Subject: Self-propelled boom machine for water-jet cleaning

We clean storage tanks, silos and bridge faces under contract, and we build and repair our own field machines. Today our people hold jet lances on scaffolding. We want a self-propelled articulated boom carrier with a water-jet head in their place, 40 a year for our depots.

The jets must reach 14.5 m high, and 8.5 m out from the slewing axis, often over pipe racks 6 m high. Besides its own head, the tip is rated for 227 kg: 60 kg at the nozzle and 167 kg where the head turns. The nozzle should sweep 160 degrees sideways and tilt from 25 degrees down to 40 up. As the main boom rises, the head should stay within 10 degrees of level by itself.

Lanes between tanks are tight. With the boom raised, nothing else on the upper part may swing further than 1.45 m from the slewing axis. Yards are gravel, with 25% ramps, and we want 5 km/h on the flat. A puncture under a raised boom is unacceptable. On the low-loader we have 2.55 m of width, 3.0 m of height and 11 t.

Our pump trucks deliver 40 l/min at 580 bar through an M24 x 1.5 coupling, and we need 500 bar at the lance. The water side falls under EN 1829-1. The operator stands on the ground, clear of the spray. If power fails, the jet must stop and nothing may sink, and we must still be able to bring the boom down. Electrics are 12 V, like the rest of our fleet.

We aim at 150,000 euros a machine in parts and labour, with at most 40,000 euros of one-off tooling. Our depots have ordinary welding and lifting gear, and repairs should need no more.

## Design

**Over the rack, then level to the wall**

The 6 m rack decides the layout. A straight telescopic boom on a low pivot is simpler, but close to a rack it can only pass over steeply. I split the work instead. A telescopic tower lifts a plumb upright, and the upright carries a telescopic main boom.

The tower's foot pin is 1.61 m up. At 77.5 degrees, with its 1,619 mm stroke out, the tower puts the main pivot 8.20 m up and 0.83 m behind the slewing axis. The main boom measures 5.30 m to the tip pin and extends by 3,413 mm. Held level, it brings the jets 9.6 m out. At 75 degrees, with the lance level, they are 16.5 m up.

A parallelogram could keep the upright plumb, but it would have to telescope with the tower. I use oil. The tower lift cylinder's rod side (165.1 bore less 63.5 rod, 18,241 mm²) feeds a level cylinder of 152.4 bore, also 18,241 mm², so the strokes match. A trim valve and an inclination sensor correct leakage. A master cylinder at the boom's pivot drives an equal slave at the tip in the same way.

**What full reach asks of the cylinders**

About the main pivot, payload and head give 167 x 9.0 + 60 x 10.4 + about 190 x 9.1 = 3,860 kg m, or 38 kN m. Boom, cylinder and hoses add about 23. The lift cylinder acts on a lever of 0.79 m, so it needs 61 / 0.79 = 77 kN. A 101.6 bore at 207 bar gives 168.

- Level cylinder: about 63 kN m on a 0.465 m lever is 135 kN, of 378.
- Tower lift: about 110 kN for the drawn-in tower with the main boom steep, plus up to 135 kN of back pressure from the level cylinder, of 443. Above about 52 degrees its load pulls, so both ports have holding valves.
- Slew: on a 5 degree slope about 4 kN m, of 16.
- Lance tilt: 60 kg x 9.81 x 0.96 m = 570 N m, plus about 210 for the lance itself, of 930. The jets' reaction, 0.67 kg/s x 316 m/s = 210 N, runs along the lance and adds nothing.
- Rotator: 1,700 N m. Its axis is nearly upright, so weight loads it only when the head is out of level. At 16 degrees the nozzle's 60 kg asks 220 N m.
- Slave cylinder: about 2.3 kN m on 0.16 m with the boom at its lowest, 15 kN of 128.

The booms are rectangular hollow sections in S355. Folded shells in a stronger steel would be lighter, but the mass limit doesn't need them, and the depots can weld S355. Where the main fly (160 x 220 x 5) leaves its base, 25 kN m on 238 cm³ gives 105 MPa. Stresses rise beside the wear pads, so the broad pads reach out to the side walls. Each nylon pad sits on shims that leave 0.5 mm of play and take up wear. Steel inserts let the bolts clamp steel on steel.

**A narrow carrier that stays put**

The tyres stand 2,440 mm apart over their outer faces. The tail therefore gets a radius of 1,218 mm, just inside them, and the counterweight has to be dense. I choose one grey-iron sand casting round a core. Its hollows hold the fuel tank and coolers, and its slot takes the lowered tower. A welded box with ballast would need more room. With the tower drawn in, the worst pose is the tower lowered across the chassis with the main boom steep. There I estimate 5 t m overturning, against 10 t m holding at the tyres' middle. Pushed out while low, the tower carries its load 1.6 m further back. How low it may telescope has to be worked out before release, and the controller must hold it to that.

The front axle rocks 6 degrees on rough ground. Two rams lock it whenever the booms aren't stowed.

On a 25% ramp, 9,594 kg needs 22.8 kN. Two driven wheels at 4,500 N m and 465 mm radius give 19.4 kN, which is too little. Four give 38.7, so every wheel has a hydraulic hub. A flow divider stops a lifted wheel from taking all the oil. Foam-filled tyres answer the puncture.

Steering uses two crossed cylinders: (3,167 + 2,373) mm² at 207 bar is 115 kN, or 32 kN m on 280 mm arms with the wheels straight. Turning on the spot I expect about 12.

**Water and oil through turning joints**

A centre swivel passes seven oil lines and the water. Hoses climb the tower and main boom in two cable chains. They pass the tower's foot so that lowering the tower slackens them, and the main pivot so that raising the boom does. At the tip, water goes through a dump valve that opens without current, then a hanging loop and a bought rotary union, to two 1.2 mm jets. A dry shaft from a gerotor motor spins the nozzle, so water and motor stay apart.

The operator uses a radio control. A ground panel backs it up. Three equal driver boards on a CAN bus switch the 12 V valves. The stop button cuts their supply, so brakes and holding valves close. A battery-driven emergency pump lowers the booms. If the battery is flat, a fleet truck's takes over through a jump socket beside the pump; the lead for it is kept under the left hood.

**Forty a year, with little tooling**

The tooling limit rules out press tools and structural castings. Chassis, turntable, upright and head are laser-cut plate and sawn section, welded. Pin holes are bored in line afterwards, and both slewing-ring seats are faced, because welding distorts them. The boom cylinders use sawn honed tube, turned caps and heads, and ductile-iron pistons. Tooling money goes into the counterweight's pattern and the forms for the two ASA sheet hoods.

Hubs, slewing ring, swivel, 48 kW diesel, pumps, valves, rotary actuators and the small cylinders are bought.

Weldments are painted first. Axle, wheels, swivel and slewing ring go on the chassis, then the turntable. Each fly gets its tail pads and its telescope cylinder, then goes into its base, and the mouth pads with their shims come last. Tower, upright, main boom and head follow, then the engine bay, hoses and hoods. For service the hoods lift on gas springs. Keepers hold the main pivot pins, and one bolt frees each.

**Check against the brief**

The model that follows still lacks four changes, and all hold up its release: slave pin, telescope relief, thicker boom walls and the water inlet's thread.

- Height 14.5 m: met, 16.5 m. Reach 8.5 m: met, 9.6 m.
- Rack of 6 m: met; the hanging hose is lowest, at about 7.0 m with the boom level.
- 227 kg: missed. The cylinders have the force, but the structure has too little reserve until the boom walls are thickened, and is then to be tested with overload.
- Sweep: met, 180 degrees. Tilt: the lance moves from 30 down to 45 up against the head. Upward that is met; downward it is missed, because the head points up and leaves only 14 degrees below level at the boom's top. With the slave's pin moved as below, it reaches 25.
- Head within 10 degrees of level: missed. The pins' geometry keeps its pitch steady within 9 degrees, but between 7 and 16 degrees up, worst with the boom at 75. Trimming can't cure that, because the slave's stroke ends at 14. Its pin should sit about 11 degrees further round the tip pin. The head then folds closer to the steep boom, so the water hose there must be led clear of the tail box.
- Swing 1.45 m: met with the tower drawn in, missed with it out at 70 degrees. With the tower up, the hoods' front corners reach 1.32 m. With the tower lowered, the upright would swing about 3.0 m behind the axis, so the controller blocks slewing until the tower stands at 70 degrees, unless the operator selects open ground on the radio control. At 70 degrees the drawn-in tower holds the upright's lower pin 1.04 m behind the axis, and the main boom's tail reaches at most 0.14 m further: 1.18 m, and under 1.3 m with the upright 3 degrees out of plumb. With the tower's stroke out, the pin lies 1.59 m behind and the tail reaches 1.73 m. The controller must then block slewing below 75 degrees, where the tail reaches 1.30 m, or under 1.4 m with the same lean.
- 5 km/h: met, 5.8. Ramp: met on wheel force; to be tested on gravel.
- Puncture: met.
- Transport: met, 2.44 m wide, about 2.57 m high, 9,594 kg.
- 500 bar at the lance: the lines may lose 80 bar; to be tested. The water inlet's coupling still has to get its M24 x 1.5 thread in the model. EN 1829-1: still to be assessed.
- Operator on the ground, clear of the spray by radio control, 12 V: met. Without power the jet stops and the valves hold: to be tested. The booms come down on the battery. With that flat nothing would lower them, so a fleet truck runs the emergency pump and valves through the jump socket: met. The pump takes 125 A, and its fuse passes at most 200 A on to the battery and valves, together 325 of the socket's 350 A.
- Cost and tooling: not costed; parts, labour, pattern and forms have to be priced against both limits before release. Plain S355 weldments, bought drives and few forms serve them.
- Repairs with ordinary welding and lifting gear: missed where a rewelded pin boss or slewing-ring seat needs boring or facing. Exchange weldments or portable machining have to be settled with you.

The weak spots are my own trades. Fully out, the main telescope cylinder buckles at about 100 kN, and the relief setting allows 94. Pad friction is only about 13, and two steadies on its barrel leave just the rod free. If the boom jams, the rod could buckle and let it drop, so its extending line needs a relief valve that holds the push to 33 kN, a third of the buckling load. Its place has to be worked out, because 33 kN is only 72 bar, which must also cover the hoses' loss and open the holding valve on the rod side; extending under full load has to be tested. I estimate 260 to 290 MPa locally at the pads, the boom's collar and the tower's knee strap, against a yield of 355. That is a factor of 1.2 where the trade asks about 1.5, so the walls and plates there must be thickened to bring it under 240; the sizes and their effect on tipping have to be worked out. If a trimmed slave cylinder bottoms, the master can push with 130 kN and load its doubler to about 240 MPa. These places get strain gauges in the overload test.

design.py (build123d, millimetres) builds the pieces and their assembly, and ends with product, the parts list, where each made piece names the folder of its shop programs. Part 1 of 9:

FILE: design.py
"""Articulating boom carrier with a water-jet head: every piece, and how they go together."""
import functools
import math

from build123d import *


# ---- Pose ----
HEADING, TOWER_ANGLE, BOOM_ANGLE, BOOM_OUT = -72, 77.5, 9, 1560

# ---- Chassis: x forward, y to the left, z from the floor ----
WHEEL_X, WHEEL_Z, TYRE_WIDTH, TYRE_LUGS = 1220, 465, 370, 18
HUB_FACE, HUB_PLATE, HUB_FLANGE, HUB_PILOT, HUB_CIRCLE = 840, 20, 22, 130, 225
RIM_SEAT, STUD_CIRCLE, STUDS = 180, 267, 9
FRAME_Y, FRAME_WALL, FRAME_LOW, FRAME_TAIL = 375, 25, 320, -1440
DECK, DECK_PLATE, DECK_REAR, TAIL_TOP = 760, 25, -850, 650
FRONT_X, NOSE_X, END_PLATE = 1085, 1335, 20
BELLY, BULKHEAD_X, SWIVEL_SEAT, SWIVEL_MOUNT, INLET_Z = 332, 380, 600, 230, 615
REAR_AXLE, FRONT_AXLE, AXLE_END, AXLE_WALL, ROCK_Z, ROCK = 250, 200, 640, 16, 640, 6
KINGPIN_Y, YOKE_PLATE, EAR_PLATE, STEER_ARM, STEER_Z, STEER_PIN_Y, STEER = 750, 30, 25, 280, 495, 60, 29
STEER_GAP, STEER_PLATE, STEER_STROKE, ARM_ROOT = 56, 20, 273.1, (70, 180)
RAM_X, RAM_Y, RAM_FOOT, RAM_STROKE = 1280, 470, 660, 98.4
RAM_BOLTS = [(y, z) for y in (-35, 35) for z in (680, 760)]
GUSSET_Y, GUSSET_PLATE, GUSSET_LOW, RAM_PORT = (375, 540), 20, (612, 665), 715  # one on each side of a ram
DIVIDER_Z, DIVIDER_BOLTS = 520, [(y, z) for y in (-60, 60) for z in (-88, 88)]

# ---- Slew ----
SEAT_TOP, TABLE, FLOOR, TABLE_SEAT, FACING = 808, 885, 910, 10, 2  # both seats of the slewing ring lose FACING after welding
MODULE, RING_TEETH, PINION_TEETH, FACE, BACKLASH = 6, 140, 21, 60, 0.3
SPLINES, PINION_BORE, SPLINE_TIP, SPLINE_WIDTH = 8, 46, 54, 9  # straight-sided splines to ISO 14, medium series
PINION_Y = MODULE * (RING_TEETH + PINION_TEETH) / 2
OUTER_CIRCLE, OUTER_BOLTS, INNER_CIRCLE, INNER_BOLTS = 750, 20, 650, 16
DRIVE_CIRCLE, SWIVEL_CIRCLE, LOCK_X, LOCK_TIP, TARGET_X = 210, 150, 600, 872, 700
SWIVEL_LEVELS = {name: 40 + 34 * k for k, name in enumerate(("drive 0", "drive 1", "drain", "brakes", "steer 0", "steer 1", "axle"))}

# ---- Turntable: x along the main boom ----
CHEEK_Y, CHEEK_PLATE, TABLE_Y, TRAY_Y, BAY_WALL = 200, 20, 700, 880, 5
TOWER_FOOT, LIFT_FOOT = (830, 1610), (420, 1080)
REAR_WAY, FRONT_WAY = (-60, 1060), (760, 1150)  # for hoses
HAND_HOLES = [(-300, -135), (90, 290)]
FLOOR_VENTS = [(-170, -660, 130, -480), (235, -660, 460, -410)]  # under the engine: with the holes in its wall and the gap under the hood they let the cooling air out
EARTH_STUDS = [(540, 470), (300, -345)]  # for the battery and the engine
HOOD_IN, HOOD_OUT, HOOD_WALL, HOOD_PANEL, HOOD_BLEND = 300, 1130, 5, 18, 25
HOOD_REAR, HOOD_FOOT, HOOD_CREST, HOOD_NOSE_Z = -385, 925, -430, 1280
HOOD_ROOF, HOOD_NOSE, HOOD_KEEL = (1950, 1730), (1020, 650), (810, 1080)  # at the inner rim and at the side face
HOOD_RUNOUT = 350  # the part of the dome behind the seam, which is trimmed off
HOOD_HINGE, HOOD_OPEN, BOW_X, BOW_PLATE = (270, 1945), 70, (-330, 110), 6
STRUT_FOOT, STRUT_HEAD, LATCH = (268, 1480), (480, 1850), (20, 1200)
PANEL_IN = HOOD_OUT - HOOD_PANEL - HOOD_WALL
SEAM, SLOT, BRIDGE_X, BRIDGE_TOP, WEIGHT_WALL = -395, 250, -1140, 1170, 60
AIR_WINDOW, TANK_VENT = (-1030, 1130, -620, 1770), (-750, 1450, 160)  # in the slot's walls
WEIGHT_BOLTS = [(x, s * y) for s in (-1, 1) for x, y in ((-480, 380), (-480, 630), (-715, 380))]
CRANK = (-620, 1180)  # y and z of the engine's crankshaft
ENGINE_FEET = [(x, CRANK[0] + y) for x in (-220, 180) for y in (-200, 200)]
MOUNT_TOP, SILENCER, EXHAUST_X, EXHAUST_Y, EXHAUST_TOP, INTAKE = 1000, (-830, 1520), 630, -258, 2000, (-490, -600)
PIPE_START, LAGGING, LAGGING_TOP, STAY_BOLTS, SHIELD_BOLTS = 255, 8, 1850, (1420, 1455), [(EXHAUST_X + x, 1665) for x in (-55, 55)]
COOLER_FACE, COOLER_BOLTS, COOLER_PORTS = -545, [(y, z) for y in (-825, -355) for z in (1080, 1450)], (1200, 1150)
FAN, FAN_SIZE, FAN_GAP, FAN_RING, RADIATOR_FACE, BAFFLE = (CRANK[0], CRANK[1] + 170), 360, 12, (36, 20), -450, 2
BAFFLE_X = SEAM + 0.2  # on the high spots of the cast face
BAFFLE_BOLTS = [(-420, 940), (-820, 940), (-1100, 1400), (-850, 1886), (-410, 1908)]
COOLANT_WAYS, AIR_WAY, BEACON_WAY = [(-362, 1535), (-362, 1004)], (-398, 1660), (-840, 1740)  # through the baffle
RADIATOR_FEET, FUEL_FEET = [(-425, -420), (-425, -740)], [(-430, 720), (-600, 720)]
TANK_X, TANK_Y, TANK_SIZE, TANK_SHEET = -370, 345, (230, 490, 740), 3
TANK_BOLTS, TANK_DRAIN = [(x, y) for x in (-340, -170) for y in (322, 858)], (45, 58)
PUMP_DRAIN, DIPSTICK = (-35, -58), 330  # where the drive pump's case oil enters the lid; how far the dipstick reaches down
SUCTION_X, SUCTION_Z, SUCTION_WAY = -228, 960, 65  # the tank's outlet lies behind a hand hole, and its hose passes a notch in each cheek
SOCKET_THREAD, SOCKET_SPIGOT, SOCKET_SIZE, SOCKET_HEIGHT = (48, 2), 56, 64, 17
VALVES, VALVE_SIZE = (170, 1250), (378, 100, 160)
VALVE_BOLTS = [(x, z) for x in (15, VALVE_SIZE[0] - 15) for z in (15, 145)]
SECTIONS = ["steer", "slew", "brakes", "relief", "axle", "unloader", "tower lift", "level", "tower telescope", "head", "main lift", "main telescope"]
BOOM_SECTIONS = ["tower lift", "tower telescope", "main lift", "main telescope", "head"]
# SAE size 10 cartridge cavities C-10-2, C-10-3 and C-10-4, thread 7/8-14 UNF; by the number of ports, each sealing diameter and the depth at which it ends
CAVITIES = {2: [(15.88, 33.3)], 3: [(17.48, 38.1), (15.88, 47.6)], 4: [(19.05, 38.1), (17.48, 54), (15.88, 63.5)]}
CAVITY_THREAD, CAVITY_MOUTH, SIDE_PORTS = (22.225, 1.814), [(23.75, 2.5), (20.5, 22.2)], (18.3, 34, 50)
CAVITY_LEAD = 30
VALVE_ROW, VALVE_PITCH, PRESSURE_Y, RETURN_Y, WORK_PORTS = 35, 54, VALVE_SIZE[1] / 2 - SIDE_PORTS[1], -26, [VALVE_SIZE[1] / 2 - deep for deep in SIDE_PORTS[::2]]
GALLERY, CROSS_HOLE, NOSE_HOLE, ADAPTOR = 16, 7, 12, {12: (17, 21), 18: (24, 25)}  # an adaptor's thread: across flats, height
CARTRIDGES = {name: (VALVE_PITCH * (1 + k // 2), VALVE_ROW if k % 2 else -VALVE_ROW) for k, name in enumerate(SECTIONS)}
BATTERY, BATTERY_SIZE, BATTERY_RODS = (170, 340), (300, 175, 200), (322, 533)
SPARE_PUMP, TILT_SENSOR, JUMP_SOCKET = (280, 630), (20, 750), (150, 805)
BOX_X, BOX_Z, BOX_SIZE, BOX_DEPTH, WINDOW = -110, 1420, 320, 185, 89
BOX_POSTS = [(x, z) for x in (-138, 138) for z in (-138, 138)]
BOARD, BOARD_HOLES, SPACER = (140, 90), [(x, y) for x in (-65, 65) for y in (-40, 40)], 10
GLANDS, SMALL_GLANDS = [(x, 80) for x in range(-100, 101, 50)], [(x, 130) for x in range(-100, 101, 40)]  # across the box and from its back: one for each cable
BOX_BOARDS = [(-40, 55), (-40, -55)]
TOGGLES = [(x, z) for z in (-20, -80) for x in (-90, -30, 30, 90)]
STOP_BUTTON, KEY_SWITCH, HOUR_METER = (-80, 70), (0, 70), (80, 70)

# ---- Tower: x along it from its foot pin, z toward its top face ----
TOWER_BASE, TOWER_FLY, TOWER_MID = (300, 400, 8), (250, 350, 8), -120  # width, depth, wall
TOWER_TAIL, TOWER_MOUTH, FLY_TAIL, FLY_KNEE, KNEE_BEVEL = -260, 2650, 150, 4320, 16
KNEE_STRAP, KNEE_LAPS = (10, 25, 270), (90, 150)  # thickness, bend radius and width; how far it laps the tube and the nose
LIFT_PIN, LEVEL_PIN, NOSE_PIN = (1805, -471), (3490, -165), (5314, -640)
TOWER_ROD_PIN, TOWER_CAP_PIN, TOWER_SENSOR = (-200, -190), 1750, (-120, -80)
PUSH_TUBE, PUSH_START, PUSH_BEND, PUSH_SLANT, PUSH_LEG = (100, 200, 4), 2920, (4330, 220), 50, 600
TOWER_CHAIN, TOWER_CHAIN_BEND, TOWER_TRAY, TOWER_FEED = (2080, 2420), 100, (1250, 2430), -100  # the chain's bend and its fixed end
TOWER_CHAIN_WIDTH, CHAIN_BAND, RUN_HEIGHT = 118, 16, 23  # RUN_HEIGHT: the hoses' middle over the tower and under the push tube's top

# ---- Upright: from its lower pin ----
UPRIGHT_Y, UPRIGHT_PLATE = 175, 15
BOOM_PIN, LEVEL_HEAD, MAIN_FOOT, MASTER_FOOT = (115, 1540), (340, 600), (470, 835), (215, 820)
HOSE_BARS, CAM_RADIUS, SWITCH_REACH, WEB_Z, PLUMB_SENSOR = [(-10, 225), (150, 235)], 58, 73, 1000, (80, -100)
BACK_X, BACK_BOLT = -68, (60, 245)
FOOT_WEB, FOOT_WEBS = (20, 140), [(MASTER_FOOT, 80, 80), (MAIN_FOOT, 90, 35)]  # thick and deep; pin, its bosses' size, slope of its cylinder
LIMIT_SWITCH = (BOOM_PIN[0], BOOM_PIN[1] - CAM_RADIUS - SWITCH_REACH)

# ---- Main boom: x along it from its pivot ----
BOOM_BASE, BOOM_FLY, BOOM_MID = (200, 280, 6), (160, 220, 5), 80  # width, depth, wall
BOOM_TAIL, BOOM_MOUTH, BOOM_FLY_TAIL, TIP_PIN, NOSE_LENGTH = -130, 4400, 130, (5300, 60), 780
MAIN_PIN, MASTER_PIN, BOOM_ROD_PIN, BOOM_CAP_PIN = (1590, -135), (220, -124), (-70, 92), 3700
MASTER_DOUBLER, MASTER_LUG = (15, 300), 120  # thick and long; how far a lug's foot reaches each way from its pin
BOOM_CHAIN, BOOM_CHAIN_BEND, BOOM_TRAY, STRAP = (2600, 3700), 115, (1750, 3690), 4000
BOOM_HIGH, GUIDE_Y, GUIDE_Z, GUIDE_LENGTH, GUIDE_SIZE = 75, 170, 270, 2600, 80
HANGER_Y, HANGER_FOOT, HANGER_BEND, HANGER_PLATE = -262, 200, 20, 8  # the long hanger's inner face, and the flat of its foot
STEADIES, RETURN_BEND = (260, 900), 125  # from the head of the telescope cylinder; the hoses' radius ahead of the chain

# ---- Head: from the tip pin ----
SLAVE_FOOT, SLAVE_PIN, TIP_Y, TIP_PLATE, COWL_Y = (-711, 20), (90, -248), 91, 12, 148
ROTATOR_X, ROTATOR_BOLTS, ARM_TOP, ARM_PLATE, FLANGE_CIRCLE = 330, [(215, -330), (215, -460)], -545, 20, 100
SHELF, HEAD_BOARD, COWL_BOLTS = -160, 378, [(100, 20), (405, -120)]
COWL = [(-100, 159), (170, 173), (463, -46), (463, -180)]
TILT_PIN, TILT_FOOT, TILT_BOLTS = (750, -300), -373, [(x, y) for x in (-32, 32) for y in (-85, 85)]
MOTOR_BOX, MOTOR_FACE, LANCE_END, SWIVEL_LENGTH, LANCE_CIRCLE = (160, 220), 438, 775, 108, 114
SHAFT_START, JET_CIRCLE, NOZZLE_LENGTH, NOZZLE_PILOT, NOZZLE_SEAL, GALLERY_Z = 460, 100, 66, 14, 45, 53
NOSE_FLOOR, NOSE_ROOM, NOSE_BACK_UP = 10.8, 2.6, 1.4  # the rotor's groove, to ISO 3601-2 for one back-up ring
NOSE_GROOVE = NOZZLE_SEAL - NOSE_ROOM / 2 - NOSE_BACK_UP

CYLINDERS = {
    "tower lift": dict(bore=165.1, rod=63.5, barrel=190.5, pin=60, eye=80, neck=75, cap=70, piston=80, wear=15, ring=248, screw=16, screws=8, flange=30, bolt=(30, 75)),
    "level": dict(bore=152.4, rod=76.2, barrel=177.8, pin=60, eye=80, neck=75, cap=70, piston=80, wear=15, ring=212, screw=12, screws=10, flange=30, bolt=(30, 75)),
    "main lift": dict(bore=101.6, rod=63.5, barrel=120.65, pin=50, eye=60, neck=55, cap=65, piston=60, wear=9.7, ring=170, screw=12, screws=6, flange=25, bolt=(20, 60)),
    "telescope": dict(bore=76.2, rod=50.8, barrel=88.9, pin=40, eye=50, neck=45, cap=60, piston=50, wear=9.7, ring=128, screw=8, screws=6, flange=22, bolt=(16, 60)),
}
LIFT_STROKE, TOWER_STROKE, LEVEL_STROKE, MAIN_STROKE, BOOM_STROKE, MASTER_STROKE = 865.2, 1619.3, 879.5, 930.3, 3413.1, 331.8
SPIGOT, GLAND, PORT_BACK, CAP_PORT, HEAD_RING, PISTON_WEB, CORD, BACK_UP = 10, 50, 36, 30, 70, 30, 5, 1.7
CAP_FLOOR, ROOT_GAP, ROOT_LAND = 22, 3, 1
ROD_VALVES = {"tower lift": 90, "tower telescope": 180, "main telescope": 0}  # their load can pull, so the rod side has a holding valve too, turned so far round the barrel
LEAD_ANGLE, FUNNEL, LEAD_IN, ROD_LEAD, MOUTH_BREAK, VALVE_SPOT, PORT_SPOT = 15, 2, 1.5, 0.5, 0.5, 33, 24
WEAR_WALL, PISTON_SEAL, ROD_WEAR, ROD_SEAL, WIPER = 1.5, (6, 10), 25, (5, 10), (4, 5)  # grooves, deep and wide, for guide tape and for seals to ISO 7425, 5597 and 6195
MASTER_SHUT = 579

# ---- Shop standards ----
SEAM_GAP, HOSE, LANE, SEAL = 0.3, 12, 14, 1.5  # SEAL: a bonded seal's thickness
SUCTION_HOSE = 50  # DN 38 to SAE 100R4, of the kind that bends to R127
HEAD_HOSE, HUB_HOSE, PUMP_HOSE, HUB_LANE = 16, 17, 24, 18  # DN 10 to SAE 100R17 for 210 bar; DN 10 and DN 16 to ISO 18752 for 350 bar
PIN_PLAY, END_PLAY, BUSH_WALL, BUSH_PRESS, KEEPER, PIN_PROUD = 0.25, 0.6, 2.5, 0.08, 55, 22
PAD_PLAY, PAD_LENGTH, PAD_BOLTS, TOWER_SHIM, BOOM_SHIM = 0.5, 130, 80, 3, 2
PAD_THREADS, INSERTS, INSERT_SLEEVE, INSERT_FLANGE = (12, 8), {12: (36, 44), 8: (18, 24)}, 6, 3  # of broad and narrow pads; an insert's sleeve and flange, across and long
SCREWS = {  # size: pitch, socket head, key, across flats, hexagon head, nut, clearance hole
    3: (0.5, 5.5, 2.5, 5.5, 2, 2.4, 3.4), 5: (0.8, 8.5, 4, 8, 3.5, 4.7, 5.5), 6: (1, 10, 5, 10, 4, 5.2, 6.6), 8: (1.25, 13, 6, 13, 5.3, 6.8, 9),
    10: (1.5, 16, 8, 16, 6.4, 8.4, 11), 12: (1.75, 18, 10, 18, 7.5, 10.8, 13.5), 16: (2, 24, 14, 24, 10, 14.8, 17.5), 20: (2.5, 30, 17, 30, 12.5, 18, 22),
    30: (3.5, 45, 22, 46, 18.7, 25.6, 33)}
CIRCLIPS = {12: (11.5, 1), 30: (28.6, 1.5), 40: (37.5, 1.75), 60: (57, 2)}  # DIN 471, shaft: groove, thickness
X, Y, Z = Vector(1, 0, 0), Vector(0, 1, 0), Vector(0, 0, 1)


# ================================ Places ================================
def at(x, y, z, up=Z, way=None):
    """A place whose z points along up, and whose x along way."""
    return Location(Plane((x, y, z), x_dir=way or (Y if abs(up.X) > 0.9 else X), z_dir=up))


def side(y):
    """For a plate drawn in x and z; it lies from y toward -y."""
    return at(0, y, 0, -Y)


def sides(inner, thick):
    return [side(-inner), side(inner + thick)]


def cross(x):
    """For a plate drawn in y and z; it lies from x toward +x."""
    return at(x, 0, 0, X)


def across(spot, y, way=1):
    """For a round piece on the pin at spot (x, z), from y outward."""
    return at(spot[0], y, spot[1], Y * way)


def both(spot, y, way=1):
    return [across(spot, y, way), across(spot, -y, -way)]


def slope(a, b):
    """For a plate that lies on the line from a to b (x, z)."""
    way = Vector(b[0] - a[0], 0, b[1] - a[1]).normalized()
    return at(a[0], 0, a[1], way.cross(Y), way)


def circle(d, count, start=0):
    angles = [start + 360 * k / count for k in range(count)]
    return [(d / 2 * math.cos(math.radians(a)), d / 2 * math.sin(math.radians(a))) for a in angles]


def point(frame, x, y=0, z=0):
    return (frame * Pos(x, y, z)).position


def pin_at(frame, spot):
    return point(frame, spot[0], 0, spot[1])


def direction(frame, way):
    return point(frame, *way) - frame.position


def between(a, b, axis=Y):
    """For a cylinder from the pin at a to the pin at b: z along it, y along its pins."""
    up = (b - a).normalized()
    return at(*a, up, axis.cross(up))


def swing(pivot, foot, head, length):
    """How far head turns about pivot, in degrees, until it is length away from foot."""
    a, b = (foot - pivot).length, (head - pivot).length
    return math.degrees(math.acos((a * a + b * b - length * length) / (2 * a * b))) - (foot - pivot).get_angle(head - pivot)


def placed(piece, frame, *places):
    """Copies of a piece at places, or lists of places, in a frame."""
    return [frame * p * piece for group in places for p in (group if isinstance(group, list) else [group])]


WORLD = Location()
CHASSIS = Rot(0, 0, HEADING)
AXLE = CHASSIS * Pos(WHEEL_X, 0, WHEEL_Z)
KNUCKLES = [AXLE * Pos(0, KINGPIN_Y, 0), AXLE * Pos(0, -KINGPIN_Y, 0)]
WHEELS = [CHASSIS * at(x, s * HUB_FACE, WHEEL_Z, Y * s) for x in (WHEEL_X, -WHEEL_X) for s in (1, -1)]
TOWER = Pos(TOWER_FOOT[0], 0, TOWER_FOOT[1]) * Rot(0, 0, 180) * Rot(0, -TOWER_ANGLE, 0)
UPRIGHT = Pos(pin_at(TOWER, NOSE_PIN))
BOOM = Pos(pin_at(UPRIGHT, BOOM_PIN)) * Rot(0, -BOOM_ANGLE, 0)
FLY = BOOM * Pos(BOOM_OUT, 0, 0)
TIP = FLY * Pos(TIP_PIN[0], 0, TIP_PIN[1])
LANCE = TIP * Pos(TILT_PIN[0], 0, TILT_PIN[1])
CONTROLS = at(BOX_X, TRAY_Y, BOX_Z, Y, -X)

ENDS = {  # each cylinder's cap pin and rod pin
    "tower lift": (pin_at(WORLD, LIFT_FOOT), pin_at(TOWER, LIFT_PIN)),
    "level": (pin_at(UPRIGHT, LEVEL_HEAD), pin_at(TOWER, LEVEL_PIN)),
    "main lift": (pin_at(UPRIGHT, MAIN_FOOT), pin_at(BOOM, MAIN_PIN)),
    "tower telescope": (point(TOWER, TOWER_CAP_PIN + TOWER_STROKE, 0, TOWER_ROD_PIN[1]), pin_at(TOWER, TOWER_ROD_PIN)),
    "main telescope": (point(FLY, BOOM_CAP_PIN, 0, BOOM_ROD_PIN[1]), pin_at(BOOM, BOOM_ROD_PIN)),
    "master": (pin_at(UPRIGHT, MASTER_FOOT), pin_at(BOOM, MASTER_PIN)),
    "slave": (pin_at(TIP, SLAVE_FOOT), pin_at(TIP, SLAVE_PIN)),
    **{name: (point(AXLE, STEER_ARM, s * STEER_PIN_Y, STEER_Z - WHEEL_Z), point(AXLE, STEER_ARM, s * KINGPIN_Y, STEER_Z - WHEEL_Z)) for name, s in (("left steer", 1), ("right steer", -1))},
    **{name: (Vector(BOW_X[1] + 9, s * STRUT_FOOT[0], STRUT_FOOT[1]), Vector(BOW_X[1] + 9, s * STRUT_HEAD[0], STRUT_HEAD[1])) for name, s in (("left strut", 1), ("right strut", -1))},
}
SPAN = {name: (b - a).length for name, (a, b) in ENDS.items()}
PIN_WAYS = {"left steer": -Z, "right steer": Z, "left strut": X, "right strut": X, "main lift": -Y, "main telescope": -Y}
RAM = {name: between(a, b, PIN_WAYS.get(name, Y)) for name, (a, b) in ENDS.items()}
MAIN_OPEN = (pin_at(BOOM * Rot(0, BOOM_ANGLE - BOOM_HIGH, 0), MAIN_PIN) - ENDS["main lift"][0]).length
STROKE = {"tower lift": LIFT_STROKE, "level": LEVEL_STROKE, "main lift": MAIN_STROKE, "tower telescope": TOWER_STROKE, "main telescope": BOOM_STROKE}
OUT = {**{name: stroke - 2 for name, stroke in STROKE.items()}, "tower telescope": TOWER_STROKE, "main lift": SPAN["main lift"] - MAIN_OPEN + MAIN_STROKE, "main telescope": BOOM_OUT}  # how far each rod is out
TIP_DOWN, TIP_UP = (swing(TIP.position, *ENDS["slave"], MASTER_SHUT + out) for out in (0, MASTER_STROKE))


# ================================ Features ================================
def outline(corners):
    """A closed outline; a third number rounds that corner."""
    with BuildSketch() as sketch:
        area = sum(a[0] * b[1] - a[1] * b[0] for a, b in zip(corners, [*corners[1:], corners[0]]))
        Polygon(*[c[:2] for c in (corners if area > 0 else corners[::-1])], align=None)
        for x, y, *radius in corners:
            if radius:
                fillet(sketch.vertices().sort_by_distance((x, y, 0))[0], radius[0])
    return sketch.sketch


def oblong(x0, y0, x1, y1, r=0):
    return [(x, y, r) if r else (x, y) for x, y in ((x0, y0), (x1, y0), (x1, y1), (x0, y1))]


def mirrored(half):
    """The whole of an outline that is the same on both sides of x = 0."""
    return [*half, *[(-x, *rest) for x, *rest in reversed(half)]]


def plate(thick, corners, holes=(), windows=()):
    """A cut plate on z = 0. corners: an outline, or the diameter of a disc. holes: x, y, diameter."""
    with BuildPart() as piece:
        with BuildSketch():
            add(outline(corners)) if isinstance(corners, list) else Circle(corners / 2)
            for x, y, d in holes:
                with Locations((x, y)):
                    Circle(d / 2, mode=Mode.SUBTRACT)
            for window in windows:
                add(outline(window), mode=Mode.SUBTRACT)
        extrude(amount=thick)
    return piece.part


def folded(thick, radius, line, width):
    """A strip folded along a middle line in x and y, standing on z = 0."""
    with BuildPart() as piece:
        with BuildSketch():
            with BuildLine():
                FilletPolyline(*line, radius=radius + thick / 2)
            trace(line_width=thick)
        extrude(amount=width, dir=Z)
    piece.part.fold = thick, radius, line, width
    return piece.part


def box_tube(size, start, end, start_bevel=0, end_bevel=0):
    """A length of hollow section (width, depth, wall) along x; a bevel leans an end about y."""
    wide, deep, wall = size
    lean = [math.tan(math.radians(b)) * deep for b in (start_bevel, end_bevel)]
    with BuildPart() as piece:
        with BuildSketch(Plane.YZ.offset(start - deep)):
            RectangleRounded(wide, deep, 2 * wall)
            RectangleRounded(wide - 2 * wall, deep - 2 * wall, wall, mode=Mode.SUBTRACT)
        extrude(amount=end - start + 2 * deep)
        with BuildSketch(Plane.XZ):
            Polygon((start - lean[0], -deep), (end - lean[1], -deep), (end + lean[1], deep), (start + lean[0], deep), align=None)
        extrude(amount=wide, both=True, mode=Mode.INTERSECT)
    piece.part.stock = dict(axis="X", section=dict(type="box", w=wide, h=deep, wall=wall, r=2 * wall), span=(start, end), bevels=(start_bevel, end_bevel))
    return piece.part


def round_bar(d, length, bore=0):
    """A length of bar or tube, standing on z = 0."""
    with BuildPart() as piece:
        with BuildSketch():
            Circle(d / 2)
            if bore:
                Circle(bore / 2, mode=Mode.SUBTRACT)
        extrude(amount=length)
    piece.part.stock = dict(axis="Z", section=dict(type="tube", d=d, wall=round((d - bore) / 2, 2)) if bore else dict(type="round", d=d), span=(0, length))
    return piece.part


def flat_bar(wide, high, start, end):
    """A length of flat bar along x."""
    with BuildPart() as piece:
        with BuildSketch(Plane.YZ.offset(start)):
            Rectangle(wide, high)
        extrude(amount=end - start)
    piece.part.stock = dict(axis="X", section=dict(type="rect", w=wide, h=high), span=(start, end))
    return piece.part


def steps(rows, edge, start=0):
    """Corners (radius, z) of a stepped round, rows being (diameter, length). edge chamfers both ends: inward if positive."""
    corners, z = [], start
    for d, length in rows:
        corners += [(d / 2, z), (d / 2, z + length)]
        z += length
    (r0, _), (r1, _), c = corners[0], corners[-1], abs(edge)
    first = [(r0 - edge, start), (r0, start + c)] if r0 and edge else corners[:1]
    last = [(r1, z - c), (r1 - edge, z)] if r1 and edge else corners[-1:]
    return first + corners[1:-1] + last


def turned(outside, inside=(), edge=1, start=0):
    """A turned piece along z; outside and inside are rows of (diameter, length)."""
    inside = inside or [(0, sum(length for _, length in outside))]
    with BuildPart() as piece:
        with BuildSketch(Plane.XZ):
            Polygon(*steps(outside, edge, start), *reversed(steps(inside, -edge, start)), align=None)
        revolve(axis=Axis.Z)
    piece.part.rows = outside, inside, edge, start
    return piece.part


def revolved(corners):
    """A round piece along z, from the corners (radius, z) of its section."""
    with BuildPart() as piece:
        with BuildSketch(Plane.XZ):
            add(outline(corners))
        revolve(axis=Axis.Z)
    piece.part.corners = corners
    return piece.part


def rod(d, a, b):
    a, b = Vector(a), Vector(b)
    return Solid.make_cylinder(d / 2, (b - a).length, Plane(a, z_dir=b - a))


def block(low, high, r=0):
    solid = Solid.make_box(*(Vector(high) - Vector(low)), Plane(low))
    return solid.fillet(r, solid.edges()) if r else solid


def hexagon(flats, z0, z1):
    with BuildPart() as piece:
        with BuildSketch(Plane.XY.offset(z0)):
            RegularPolygon(flats / 2, 6, major_radius=False)
        extrude(amount=z1 - z0)
    return piece.part


def unit(*bodies, less=()):
    """The outside of a bought unit, from plain bodies."""
    with BuildPart() as piece:
        for body in bodies:
            add(body)
        for body in less:
            add(body, mode=Mode.SUBTRACT)
    return piece.part


def hole(spot, way, d, depth, ream=False, blind=False):
    return dict(at=Vector(spot), way=way, d=d, depth=depth, ream=ream, blind=blind)


def tapped(spot, way, size, depth, pitch=None, blind=False):
    return dict(at=Vector(spot), way=way, d=size, depth=depth, pitch=pitch or SCREWS[size][0], blind=blind)


def stud(spot, way, size, length, pitch=None):
    return dict(tapped(spot, way, size, length, pitch), male=True)


def spot_height(d, across):
    """How far from the axis of a round a spot face lies that cleans up."""
    return math.floor(2 * math.sqrt((d / 2) ** 2 - (across / 2) ** 2) - 0.6) / 2


def spot_face(d, z, across, way=X):
    """The flat seat of a port's seal, on that side of a round."""
    return dict(hole(way * d / 2 + Z * z, -way, across, d / 2 - spot_height(d, across)), milled=True)


def clear(size):
    return SCREWS[size][6]


def drill(blank, *holes):
    """The blank with its drilled, reamed and tapped holes. A blind thread has three pitches of core hole under it."""
    with BuildPart() as piece:
        add(blank)
        for h in holes:
            spot, way, d, depth = h["at"], h["way"], h["d"], h["depth"]
            add(rod(d, spot - way * (0 if h.get("male") else d / 8), spot + way * depth), mode=Mode.ADD if h.get("male") else Mode.SUBTRACT)
            if h["blind"]:
                core, end = d - h.get("pitch", 0), spot + way * (depth + 3 * h.get("pitch", 0))
                add([rod(core, spot, end), Solid.make_cone(core / 2, 0, 0.3 * core, Plane(end, z_dir=way))], mode=Mode.SUBTRACT)
    piece.part.blank, piece.part.holes = blank, holes
    return piece.part


def threads(piece):
    return [dict(male=h.get("male", False), d=h["d"], pitch=h["pitch"], **{"from": h["at"], "to": h["at"] + h["way"] * h["depth"]}) for h in piece.holes if "pitch" in h]


def bore(spot, thick, d):
    """A close hole through a plate, for a pin, bush or pilot."""
    return hole((*spot, thick), -Z, d, thick, ream=True)


def taps(spots, thick, size, pitch=None):
    return [tapped((x, y, thick), -Z, size, thick, pitch) for x, y in spots]


def kept(spot, thick, d, angle):
    """A pin's hole in a plate, and the thread for its keeper."""
    (x, y), = circle(2 * KEEPER, 1, angle)
    return [bore(spot, thick, d), *taps([(spot[0] + x, spot[1] + y)], thick, 10)]


def keeping(spot, face, angle):
    """The place of a pin with its keeper, on a plate whose outer face is at y = face."""
    (x, z), = circle(2, 1, angle)
    return at(spot[0], face, spot[1], Y * math.copysign(1, face), Vector(x, 0, z))


def gear_flank(teeth, count):
    """Radius and half the tooth's angle from root to tip: the fillet that the hob's tip leaves, then the involute at 20 degrees."""
    pitch, angle, tip_round = MODULE * teeth / 2, math.radians(20), 0.3 * MODULE
    sunk = 1.25 * MODULE - tip_round
    centre = (math.pi * MODULE + 2 * BACKLASH) / 4 - sunk * math.tan(angle) - tip_round / math.cos(angle)
    involute = lambda r: math.tan(a := math.acos(pitch * math.cos(angle) / r)) - a
    points = []
    for k in range(count + 1):
        normal = math.pi / 2 - (math.pi / 2 - angle) * k / count
        x, y = sunk / math.tan(normal) + tip_round * math.cos(normal), pitch - sunk - tip_round * math.sin(normal)
        points.append((math.hypot(x, y), math.pi / teeth - math.atan2(x, y) + (sunk / math.tan(normal) - centre) / pitch))
    radii = [points[-1][0] + (pitch + MODULE - points[-1][0]) * (k + 1) / count for k in range(count)]
    return points + [(r, (math.pi * MODULE - 2 * BACKLASH) / 4 / pitch + involute(pitch) - involute(r)) for r in radii]


def gear(teeth, smooth):
    """A spur gear's section, with a tooth on +x."""
    flank = gear_flank(teeth, 6 if smooth else 2)
    tooth = lambda k, s: [Vector(r, 0).rotate(Axis.Z, math.degrees(s * a) + 360 * k / teeth) for r, a in flank[::-s]]
    with BuildSketch() as section:
        with BuildLine():
            for k in range(teeth):
                for points, after in ((tooth(k, -1), tooth(k, 1)), (tooth(k, 1), tooth(k + 1, -1))):
                    Spline(*points) if smooth else Polyline(*points)
                    Line(points[-1], after[0])
        make_face()
    return section.sketch


# ================================ Standard parts ================================
# Socket screws are class 12.9 (A4-80 in the lance), bolts 10.9 and nuts 10; all go in with threadlocker.
@functools.cache
def make_screw(size, length):
    """ISO 4762."""
    return unit(rod(size, (0, 0, -length), (0, 0, 0)), rod(SCREWS[size][1], (0, 0, 0), (0, 0, size)), less=[hexagon(SCREWS[size][2], size * 0.45, size)])


@functools.cache
def make_bolt(size, length):
    """ISO 4017."""
    return unit(rod(size, (0, 0, -length), (0, 0, 0)), hexagon(SCREWS[size][3], 0, SCREWS[size][4]))


@functools.cache
def make_nut(size):
    """ISO 4032."""
    return unit(hexagon(SCREWS[size][3], 0, SCREWS[size][5]), less=[rod(size, (0, 0, 0), (0, 0, 2 * size))])


@functools.cache
def make_set_screw(size, length):
    """ISO 4026."""
    return unit(rod(size, (0, 0, -length), (0, 0, 0)), less=[hexagon(size / 2, -size * 0.4, 0)])


@functools.cache
def make_bush(pin, length):
    """A wrapped composite bush, ISO 3547."""
    return round_bar(pin + 2 * BUSH_WALL + BUSH_PRESS, length, pin)


@functools.cache
def make_circlip(pin):
    """DIN 471."""
    groove, thick = CIRCLIPS[pin]
    return unit(round_bar(pin * 1.15 + 3, thick, groove), less=[block((0, -1, 0), (pin, 1, thick))])


@functools.cache
def make_o_ring(inside, cord):
    with BuildPart() as ring:
        Torus((inside + cord) / 2, cord / 2)
    return ring.part


@functools.cache
def make_bonded_seal(size):
    return round_bar({10: 16, 14: 22, 20: 28}[size], SEAL, size + 0.1)


def sealed(place):
    """Where a fitting stands on its bonded seal."""
    return place * Pos(0, 0, SEAL)


@functools.cache
def make_keeper():
    """A banjo pin: it goes through the end of a pivot pin, and its eye is bolted down."""
    return unit(rod(9.8, (-38, 0, 5), (KEEPER - 8, 0, 5)), rod(24, (KEEPER, 0, 0), (KEEPER, 0, 10)), less=[rod(11, (KEEPER, 0, 0), (KEEPER, 0, 10))])


@functools.cache
def make_pin(d, fork):
    """A pivot pin; z = 0 is the fork's face on the keeper's side."""
    return drill(turned([(d - PIN_PLAY, fork + PIN_PROUD + 2)], start=-fork - 2), hole((d / 2, 0, 5), -X, 10, d))


def groove_width(d):
    return {1: 1.1, 1.5: 1.6, 1.75: 1.85, 2: 2.15}[CIRCLIPS[d][1]]


@functools.cache
def make_clip_pin(d, grip):
    """A pin with a circlip at each end; what it holds lies from z = 0 to -grip."""
    shank, groove = d - PIN_PLAY, (CIRCLIPS[d][0], groove_width(d))
    return turned([(shank, 5), groove, (shank, grip + 2 * END_PLAY), groove, (shank, 5)], start=-grip - END_PLAY - 5 - groove[1])


@functools.cache
def make_clevis_pin(d, grip):
    """A headed pin with a circlip; what it holds lies from z = 0 to -grip."""
    shank, groove = d - PIN_PLAY, (CIRCLIPS[d][0], groove_width(d))
    return turned([(shank, 5), groove, (shank, grip + END_PLAY), (d + 8, 5)], start=-grip - END_PLAY - 5 - groove[1])


def clip_under(d, grip):
    return Pos(0, 0, -grip - END_PLAY - CIRCLIPS[d][1])


@functools.cache
def make_bushed_boss(outside, pin, length, bush):
    """A length of heavy tube with a seat for a bush at each end, bored after welding."""
    return drill(round_bar(outside, length, pin + 2), *[hole((0, 0, z), way, pin + 2 * BUSH_WALL, bush, ream=True) for z, way in ((length, -Z), (0, Z))])


def make_boss(outside, inside, length):
    """A length of heavy tube, bored in line after welding."""
    return drill(round_bar(outside, length, outside - 2 * math.ceil((outside - inside) / 2 + 1)), bore((0, 0), length, inside))


# ================================ Chassis ================================
REAR_SLOPE = (FRAME_TAIL, TAIL_TOP), (DECK_REAR, DECK)
HUB_BOLTS = circle(HUB_CIRCLE, 6, 30)
YOKE_TOP = FRONT_AXLE / 2 + YOKE_PLATE
EAR_TOP = YOKE_TOP + 2 + EAR_PLATE
ARM_Z = STEER_Z - WHEEL_Z - STEER_GAP / 2 - STEER_PLATE  # underside of the steering arms, from the axle's middle
ARM_LEVELS = ARM_Z, ARM_Z + STEER_PLATE + STEER_GAP


def make_frame_side():
    half = REAR_AXLE / 2 + SEAM_GAP / 2
    axle = oblong(-WHEEL_X - half, WHEEL_Z - half, -WHEEL_X + half, WHEEL_Z + half, 2 * AXLE_WALL)
    return plate(FRAME_WALL, [(FRAME_TAIL, 390), (FRAME_TAIL + 60, FRAME_LOW), (FRONT_X, FRAME_LOW), (FRONT_X, DECK), REAR_SLOPE[1], REAR_SLOPE[0]], [(600, 560, 110)], [axle])


def make_belly_plate():
    return plate(FRAME_WALL, oblong(-1060, -FRAME_Y, FRONT_X, FRAME_Y), windows=[oblong(x - 200, -220, x + 200, 220, 80) for x in (-730, 0, 730)])


def make_bulkhead():
    blank = plate(FRAME_WALL, oblong(-FRAME_Y, BELLY + FRAME_WALL, FRAME_Y, DECK), [(y, 500, 160) for y in (-200, 200)])
    return drill(blank, *taps([(y, DIVIDER_Z + z) for y, z in DIVIDER_BOLTS], FRAME_WALL, 10))


DIVIDER = CHASSIS * at(BULKHEAD_X + FRAME_WALL, 0, DIVIDER_Z, X)


def make_flow_divider():
    """It gives each wheel motor a quarter of the oil, driving or braking, so that a lifted wheel can't take it all."""
    return unit(block((-90, -70, 0), (90, 70, 90), 3), block((-80, -104, 0), (80, 104, 10)), less=[rod(clear(10), (x, y, 0), (x, y, 10)) for x, y in DIVIDER_BOLTS])


def make_swivel_bridge():
    """The swivel hangs from the turntable; this arm only keeps its body from turning, and floats on two rubber mounts."""
    holes = [(0, 0, 44), *[(x, y, clear(10)) for x, y in circle(100, 4, 45)], *[(s * SWIVEL_MOUNT, 0, clear(12)) for s in (1, -1)]]
    return plate(12, oblong(-SWIVEL_MOUNT - 40, -70, SWIVEL_MOUNT + 40, 70, 30), holes)


SWIVEL_LUG = SWIVEL_SEAT - 12 - (MOUNT_TOP - FLOOR)  # its top


def make_swivel_lug():
    return drill(plate(15, [(SWIVEL_MOUNT - 50, -50, 30), (BULKHEAD_X, -50), (BULKHEAD_X, 50), (SWIVEL_MOUNT - 50, 50, 30)]), *taps([(SWIVEL_MOUNT, 0)], 15, 12))


def make_deck():
    half = [(DECK_REAR, 415), (-450, 440), (450, 440), (1000, 408), (NOSE_X, 408)]
    return plate(DECK_PLATE, half + [(x, -y) for x, y in reversed(half)], [(0, 0, 600), (LOCK_X, 0, 20)])


def make_bearing_seat():
    thick = SEAT_TOP - DECK - DECK_PLATE
    return drill(plate(thick, 810, [(0, 0, 660)]), *taps(circle(OUTER_CIRCLE, OUTER_BOLTS), thick, 16))  # faced flat within 0.15 after welding


def make_tail_deck():
    return plate(DECK_PLATE, oblong(0, -408, math.dist(*REAR_SLOPE) - 0.1, 408))


def make_tail_plate():
    blank = plate(FRAME_WALL, oblong(-FRAME_Y, 395, FRAME_Y, TAIL_TOP + 2), [(y, 520, 90) for y in (-280, 280)] + [(0, INLET_Z, 34)])  # tie-down eyes and the water inlet's hole
    return drill(blank, *taps([(y, INLET_Z) for y in (-45, 45)], FRAME_WALL, 10))


WATER_INLET = CHASSIS * at(FRAME_TAIL + 15, 0, INLET_Z, -X, -Y)


def make_water_inlet():
    """z = 0 is its flange: a coupling for the ground hose, the strainer, and the safety valve, which blows downward."""
    body = unit(block((-60, -22, 0), (60, 22, 10)), block((-28, -28, 8), (28, 22, 75), 3), rod(36, (0, 0, 70), (0, 0, 120)), rod(30, (0, 0, -45), (0, 0, 0)), rod(32, (0, -25, 45), (0, -110, 45)))
    return unit(body, less=[rod(14, (0, 0, 80), (0, 0, 120)), *[rod(clear(10), (x, 0, 0), (x, 0, 10)) for x in (-45, 45)]])


def make_front_plate():
    """Its ears take the outer gussets."""
    ear = GUSSET_Y[1] + GUSSET_PLATE + 15
    corners = mirrored([(408, FRAME_LOW - 10), (408, 540, 60), (ear, GUSSET_LOW[1] - 20, 15), (ear, DECK, 10)])
    return drill(plate(END_PLATE, corners, [(y, 690, 90) for y in (-190, 190)]), bore((0, ROCK_Z), END_PLATE, 60))


def make_nose_plate():
    bolts = [(s * RAM_Y + y, z, clear(16)) for s in (-1, 1) for y, z in RAM_BOLTS]
    return drill(plate(END_PLATE, mirrored([(130, 570, 60), (600, 645, 15), (600, 715, 30), (545, 800, 40)]), bolts), *kept((0, ROCK_Z), END_PLATE, 60, 90))


def gusset(low):
    """Two box each lockout ram in, and lead its 95 kN and 6.2 kN m into front plate, frame side and deck. They end above the rocking axle; the ram's hose passes the hole."""
    return plate(GUSSET_PLATE, oblong(FRONT_X + END_PLATE, low, NOSE_X, DECK), [(RAM_X, RAM_PORT, 26)])


def make_nose_gusset():
    return gusset(GUSSET_LOW[0])


def make_outer_gusset():
    return gusset(GUSSET_LOW[1])


def make_rear_axle():
    half = HUB_FACE - HUB_PLATE
    return drill(box_tube((REAR_AXLE, REAR_AXLE, AXLE_WALL), -half, half), hole((0, -REAR_AXLE / 2, 0), Y, 80, AXLE_WALL))  # hose way


def hub_seat(front, half):
    """Four small holes hold it down while its pilot is milled."""
    return drill(plate(HUB_PLATE, oblong(-142, -half, front, half, 15)), bore((0, 0), HUB_PLATE, HUB_PILOT), *taps(HUB_BOLTS, HUB_PLATE, 16),
                 *[hole((x, y, HUB_PLATE), -Z, clear(6), HUB_PLATE) for x, y in circle(350, 4, 45)])


def make_hub_plate():
    return hub_seat(142, 142)


def make_knuckle_plate():
    return hub_seat(ARM_ROOT[1] + 8, EAR_TOP + 8)


def make_front_axle():
    return drill(box_tube((FRONT_AXLE, FRONT_AXLE, AXLE_WALL), -AXLE_END, AXLE_END), *[hole((x, -10, FRONT_AXLE / 2), -Z, 60, AXLE_WALL) for x in (-250, 250)])  # hose ways


def make_axle_lug():
    rise = ROCK_Z - WHEEL_Z
    return plate(20, mirrored([(160, FRONT_AXLE / 2), (55, rise + 72, 55)]), [(0, rise, 100 + SEAM_GAP)])


def make_yoke():
    return drill(plate(YOKE_PLATE, mirrored([(84, -350), (84, -100), (62, 62, 58)])), bore((0, 0), YOKE_PLATE, 40 + 2 * BUSH_WALL))


def make_steer_bracket():
    corners = [(FRONT_AXLE / 2, -130), (STEER_ARM + 40, -STEER_PIN_Y - 36, 32), (STEER_ARM + 40, STEER_PIN_Y + 36, 32), (FRONT_AXLE / 2, 130)]
    return drill(plate(STEER_PLATE, corners), *[bore((STEER_ARM, y), STEER_PLATE, 30) for y in (-STEER_PIN_Y, STEER_PIN_Y)])


def make_knuckle_ear():
    root = HUB_FACE - HUB_PLATE - KINGPIN_Y
    return drill(plate(EAR_PLATE, mirrored([(40, -60, 45), (120, root)])), bore((0, 0), EAR_PLATE, 40))


def make_steering_arm():
    """Two of them fork the steer cylinder's eye."""
    root = HUB_FACE - HUB_PLATE - KINGPIN_Y
    return drill(plate(STEER_PLATE, [(ARM_ROOT[0], root), (ARM_ROOT[0], -20), (STEER_ARM + 38, -42, 34), (STEER_ARM + 38, 34, 30), (ARM_ROOT[1], root)]), bore((STEER_ARM, 0), STEER_PLATE, 30))


def make_thrust_washer():
    return round_bar(70, 1.8, 40.5)


def make_tie_rod():
    return drill(flat_bar(60, 40, -KINGPIN_Y - 35, KINGPIN_Y + 35), *[hole((x, 0, 20), -Z, 30, 40, ream=True) for x in (-KINGPIN_Y, KINGPIN_Y)])


def stock_barrel(inside, outside, shaft, pin, wide, shut, stroke):
    """The barrel of a catalogue cylinder, from its cap pin along z."""
    end, r = shut - pin - 35, pin * 0.9
    return unit(rod(2 * r, (0, -wide / 2, 0), (0, wide / 2, 0)), block((-r * 0.7, -wide * 0.4, 0), (r * 0.7, wide * 0.4, 55)), rod(outside, (0, 0, 55), (0, 0, end)),
                *[rod(22, (0, 0, z), (-outside / 2 - 14, 0, z)) for z in (72, end - 20)],
                less=[rod(pin, (0, -wide, 0), (0, wide, 0)), rod(inside, (0, 0, 80), (0, 0, 120 + stroke)), rod(shaft + 0.1, (0, 0, 80), (0, 0, end))])


def stock_rod(inside, shaft, pin, wide, shut):
    """Its piston and rod; z = 0 is the rod's pin."""
    return unit(rod(inside - 0.1, (0, 0, 80 - shut), (0, 0, 120 - shut)), rod(shaft, (0, 0, 100 - shut), (0, 0, -pin * 0.6)),
                rod(1.8 * pin, (0, -wide / 2, 0), (0, wide / 2, 0)), less=[rod(pin, (0, -wide, 0), (0, wide, 0))])


STEER_SHUT = SPAN["left steer"] - STEER_STROKE / 2


def make_steer_barrel():
    return stock_barrel(63.5, 76, 31.8, 30, STEER_GAP - 1, STEER_SHUT, STEER_STROKE)


def make_steer_rod():
    return stock_rod(63.5, 31.8, 30, STEER_GAP - 1, STEER_SHUT)


def make_lockout_barrel():
    back, low = NOSE_X - RAM_X, WHEEL_Z + YOKE_TOP + 140 - RAM_STROKE / 2
    body = unit(block((-back, -55, RAM_FOOT), (back, 55, 850)), rod(30, (0, 0, 850), (0, 0, 880)), less=[rod(63.6, (0, 0, RAM_FOOT), (0, 0, low)), rod(70, (0, 0, low), (0, 0, low + 25 + RAM_STROKE + 2))])
    return drill(body, *[tapped((back, y, z), -X, 16, 22) for y, z in RAM_BOLTS])


def make_lockout_ram():
    with BuildPart() as ram:
        with BuildSketch(Plane.XZ):
            with BuildLine():
                RadiusArc((0, 0), (31.75, 8), -67)
                Polyline((31.75, 8), (31.75, 141), (34.9, 141), (34.9, 166), (0, 166), (0, 0))
            make_face()
        revolve(axis=Axis.Z)
    return ram.part

def make_hub_spindle():
    """z = 0 is the face that is bolted on; the motor lies behind it."""
    body = turned([(110, 30), (124, 120), (HUB_PILOT - 0.1, 20), (260, HUB_FLANGE), (110, 150 - HUB_FLANGE)], start=-170)
    return unit(body, less=[rod(clear(16), (x, y, 0), (x, y, HUB_FLANGE)) for x, y in HUB_BOLTS])


def make_hub_housing():
    body = turned([(190, RIM_SEAT - HUB_FLANGE - 21), (310, 20), (202, 90), (170, 35), (60, 12)], [(110.1, 149.5 - HUB_FLANGE), (0, 166.5)], edge=2, start=HUB_FLANGE + 1)
    heads = [rod(13, (x, y, RIM_SEAT + 120), (x, y, RIM_SEAT + 131)) for x, y in circle(140, 12)]
    access = [rod(22, (x, y, RIM_SEAT - 20), (x, y, RIM_SEAT + 90)) for x, y in HUB_BOLTS]
    return drill(unit(body, *heads, less=access), *[stud((x, y, RIM_SEAT), Z, 16, 36, 2) for x, y in circle(STUD_CIRCLE, STUDS)])


def make_rim():
    """A 17.5 inch rim, 9 holes on 267."""
    far = 10 + TYRE_WIDTH
    section = [(250, 40), (250, 48), (222, 56), (222, far - 46), (250, far - 38), (250, far - 30), (216, far - 36), (210, far - 90), (190, far - 130),
               (186, RIM_SEAT + 12), (101.5, RIM_SEAT + 12), (101.5, RIM_SEAT), (205, RIM_SEAT), (216, 46)]
    with BuildPart() as rim:
        with BuildSketch(Plane.XZ):
            add(outline(section))
        revolve(axis=Axis.Z)
        with Locations(*circle(STUD_CIRCLE, STUDS)):
            Hole(9)
    return rim.part


def make_tyre():
    """14-17.5, with bar lugs that reach round the shoulders."""
    mid, half, carcass = 10 + TYRE_WIDTH / 2, TYRE_WIDTH / 2, WHEEL_Z - 24
    flank = lambda r, corner: [(222, -half + 46), (250, -half + 38), (252, -half + 24), (310, -half, 60), (r, -half + 8, corner)]
    section = lambda r, corner: outline([(a, mid + s * b, *c) for s in (1, -1) for a, b, *c in flank(r, corner)[::s]])
    with BuildPart() as tyre:
        with BuildSketch(Plane.XZ):
            add(section(WHEEL_Z, 35))
        revolve(axis=Axis.Z)
        for s in (1, -1):
            with BuildPart(mode=Mode.PRIVATE) as groove:
                with BuildSketch(Plane.YZ.offset(carcass - 8)):
                    add(outline([(y, mid + s * z) for y, z in ((-50, 4), (12, 4), (62, 100), (70, 200), (-10, 200), (-16, 100))]))
                extrude(amount=50)
            with PolarLocations(0, TYRE_LUGS, 90 * (1 + s) / TYRE_LUGS):
                add(groove.part, mode=Mode.SUBTRACT)
    return tyre.part


# ================================ Slew ================================
INNER_SCREWS = circle(INNER_CIRCLE, INNER_BOLTS, 180 / INNER_BOLTS)


def make_table_seat():
    """It is welded under the turntable, and then faced flat within 0.15."""
    return drill(plate(TABLE_SEAT, 700, [(0, 0, 590)]), *[hole((x, y, TABLE_SEAT), -Z, clear(16), TABLE_SEAT) for x, y in INNER_SCREWS])


def make_slew_outer_ring():
    with BuildPart() as ring:
        with BuildSketch():
            add(gear(RING_TEETH, False))
            Circle(350, mode=Mode.SUBTRACT)
        extrude(amount=FACE)
        with Locations(*[(x, y, FACE) for x, y in circle(OUTER_CIRCLE, OUTER_BOLTS)]):
            CounterBoreHole(clear(16) / 2, 13, 17)
        add(round_bar(716, 16, 690).moved(Pos(0, 0, 27)), mode=Mode.SUBTRACT)  # raceway
    return ring.part


def make_slew_inner_ring():
    high = TABLE - TABLE_SEAT - SEAT_TOP
    body = turned([(699.8, 17.1), (715.8, 15.8), (699.8, high - 42.9)], [(580, high - 10)], start=10)
    return drill(body, *[tapped((x, y, high), -Z, 16, 40) for x, y in INNER_SCREWS])


def make_swivel_body():
    high = TABLE - SWIVEL_SEAT - 13
    ports = [rod(24, (-85, 0, z), (85, 0, z)) for z in SWIVEL_LEVELS.values()]
    body = unit(rod(140, (0, 0, 0), (0, 0, high)), *ports, less=[rod(90.1, (0, 0, 30), (0, 0, high))])
    return drill(body, *[tapped((x, y, 0), Z, 10, 22) for x, y in circle(100, 4, 45)], tapped((0, 0, 0), Z, 14, 14, 1.5))


def make_swivel_spool():
    """z = 0 is the underside of the turntable."""
    low = SWIVEL_SEAT + 30.5 - TABLE
    return drill(turned([(90, -low - 12), (180, 12), (100, 50)], start=low), *[tapped((x, y, 0), -Z, 10, 12) for x, y in circle(SWIVEL_CIRCLE, 3)])


def make_slew_drive():
    """z = 0 is its flange; the output shaft points down."""
    body = unit(turned([(129.9, 30), (240, 20), (175, 170), (150, 60), (100, 130)], [(50.1, 120), (0, 290)], start=-30), block((-35, 40, 290), (35, 75, 360)))
    return unit(body, less=[rod(clear(12), (x, y, 0), (x, y, 20)) for x, y in circle(DRIVE_CIRCLE, 6)])


def splines(core, tip, width):
    """The section of a splined shaft or bore."""
    with BuildSketch() as section:
        with PolarLocations(0, SPLINES, 180 / SPLINES):
            Rectangle(tip, width, align=(Align.MIN, Align.CENTER))
        Circle(tip / 2, mode=Mode.INTERSECT)
        Circle(core / 2)
        fillet(section.vertices().sort_by_distance((0, 0, 0))[-2 * SPLINES:], 0.5)
    return section.sketch


def make_slew_shaft():
    """Its end is splined 8 x 46 x 54, ISO 14, and centres the pinion on its core."""
    low = SEAT_TOP - FLOOR
    with BuildPart() as shaft:
        add(turned([(PINION_BORE - 0.04, FACE - 1), (64, -low - FACE - 31), (50, 120)], start=low + 1))
        with BuildSketch(Plane.XY.offset(low + 2)):
            add(splines(PINION_BORE - 0.04, SPLINE_TIP - 0.4, SPLINE_WIDTH - 0.16))
        extrude(amount=FACE - 2)
    return drill(shaft.part, tapped((0, 0, low + 1), Z, 12, 35))


def make_pinion():
    with BuildPart() as pinion:
        with BuildSketch():
            add(gear(PINION_TEETH, True))
            add(splines(PINION_BORE, SPLINE_TIP, SPLINE_WIDTH), mode=Mode.SUBTRACT)
        extrude(amount=FACE)
        add(turned([(MODULE * (PINION_TEETH + 2) + 0.1, FACE)], [(PINION_BORE, FACE)], edge=0.6), mode=Mode.INTERSECT)
    return pinion.part


def make_pinion_washer():
    return plate(6, 70, [(0, 0, clear(12))])


def make_lock_socket():
    return round_bar(56, LOCK_TIP - 4 - DECK - DECK_PLATE, 28)


def make_slew_target():
    """The slew sensor stands over it while the booms lie along the chassis."""
    return round_bar(60, LOCK_TIP - 4 - DECK - DECK_PLATE)


def make_slew_sensor():
    return drill(unit(hexagon(24, 0, 5), rod(16, (0, 0, LOCK_TIP - FLOOR), (0, 0, 40))), stud((0, 0, 0), -Z, 18, 24, 1))


def make_slew_lock():
    return drill(unit(hexagon(46, 0, 14), rod(34, (0, 0, 14), (0, 0, 70)), rod(50, (0, 0, 70), (0, 0, 95)), rod(25, (0, 0, LOCK_TIP - FLOOR), (0, 0, 0))), stud((0, 0, 0), -Z, 36, 24, 2))


# ================================ Turntable ================================
FLOOR_THREADS = [  # x, y, size: what is screwed to the floor of the two bays
    *[(x, y, 12) for x, y in ENGINE_FEET], *[(x, y, 10) for x, y in TANK_BOLTS], *[(BATTERY[0] + BATTERY_SIZE[0] / 2, y, 8) for y in BATTERY_RODS],
    *[(SPARE_PUMP[0] + x, SPARE_PUMP[1] + 50, 8) for x in (-60, 60)], *[(TILT_SENSOR[0] + x, TILT_SENSOR[1], 6) for x in (-40, 40)], *[(JUMP_SOCKET[0] + x, JUMP_SOCKET[1], 6) for x in (-46, 46)], *[(x, y, 10) for x, y in EARTH_STUDS]]
BEACON = (-440, -760)
ROOF_SLOPE = math.radians(3.4)
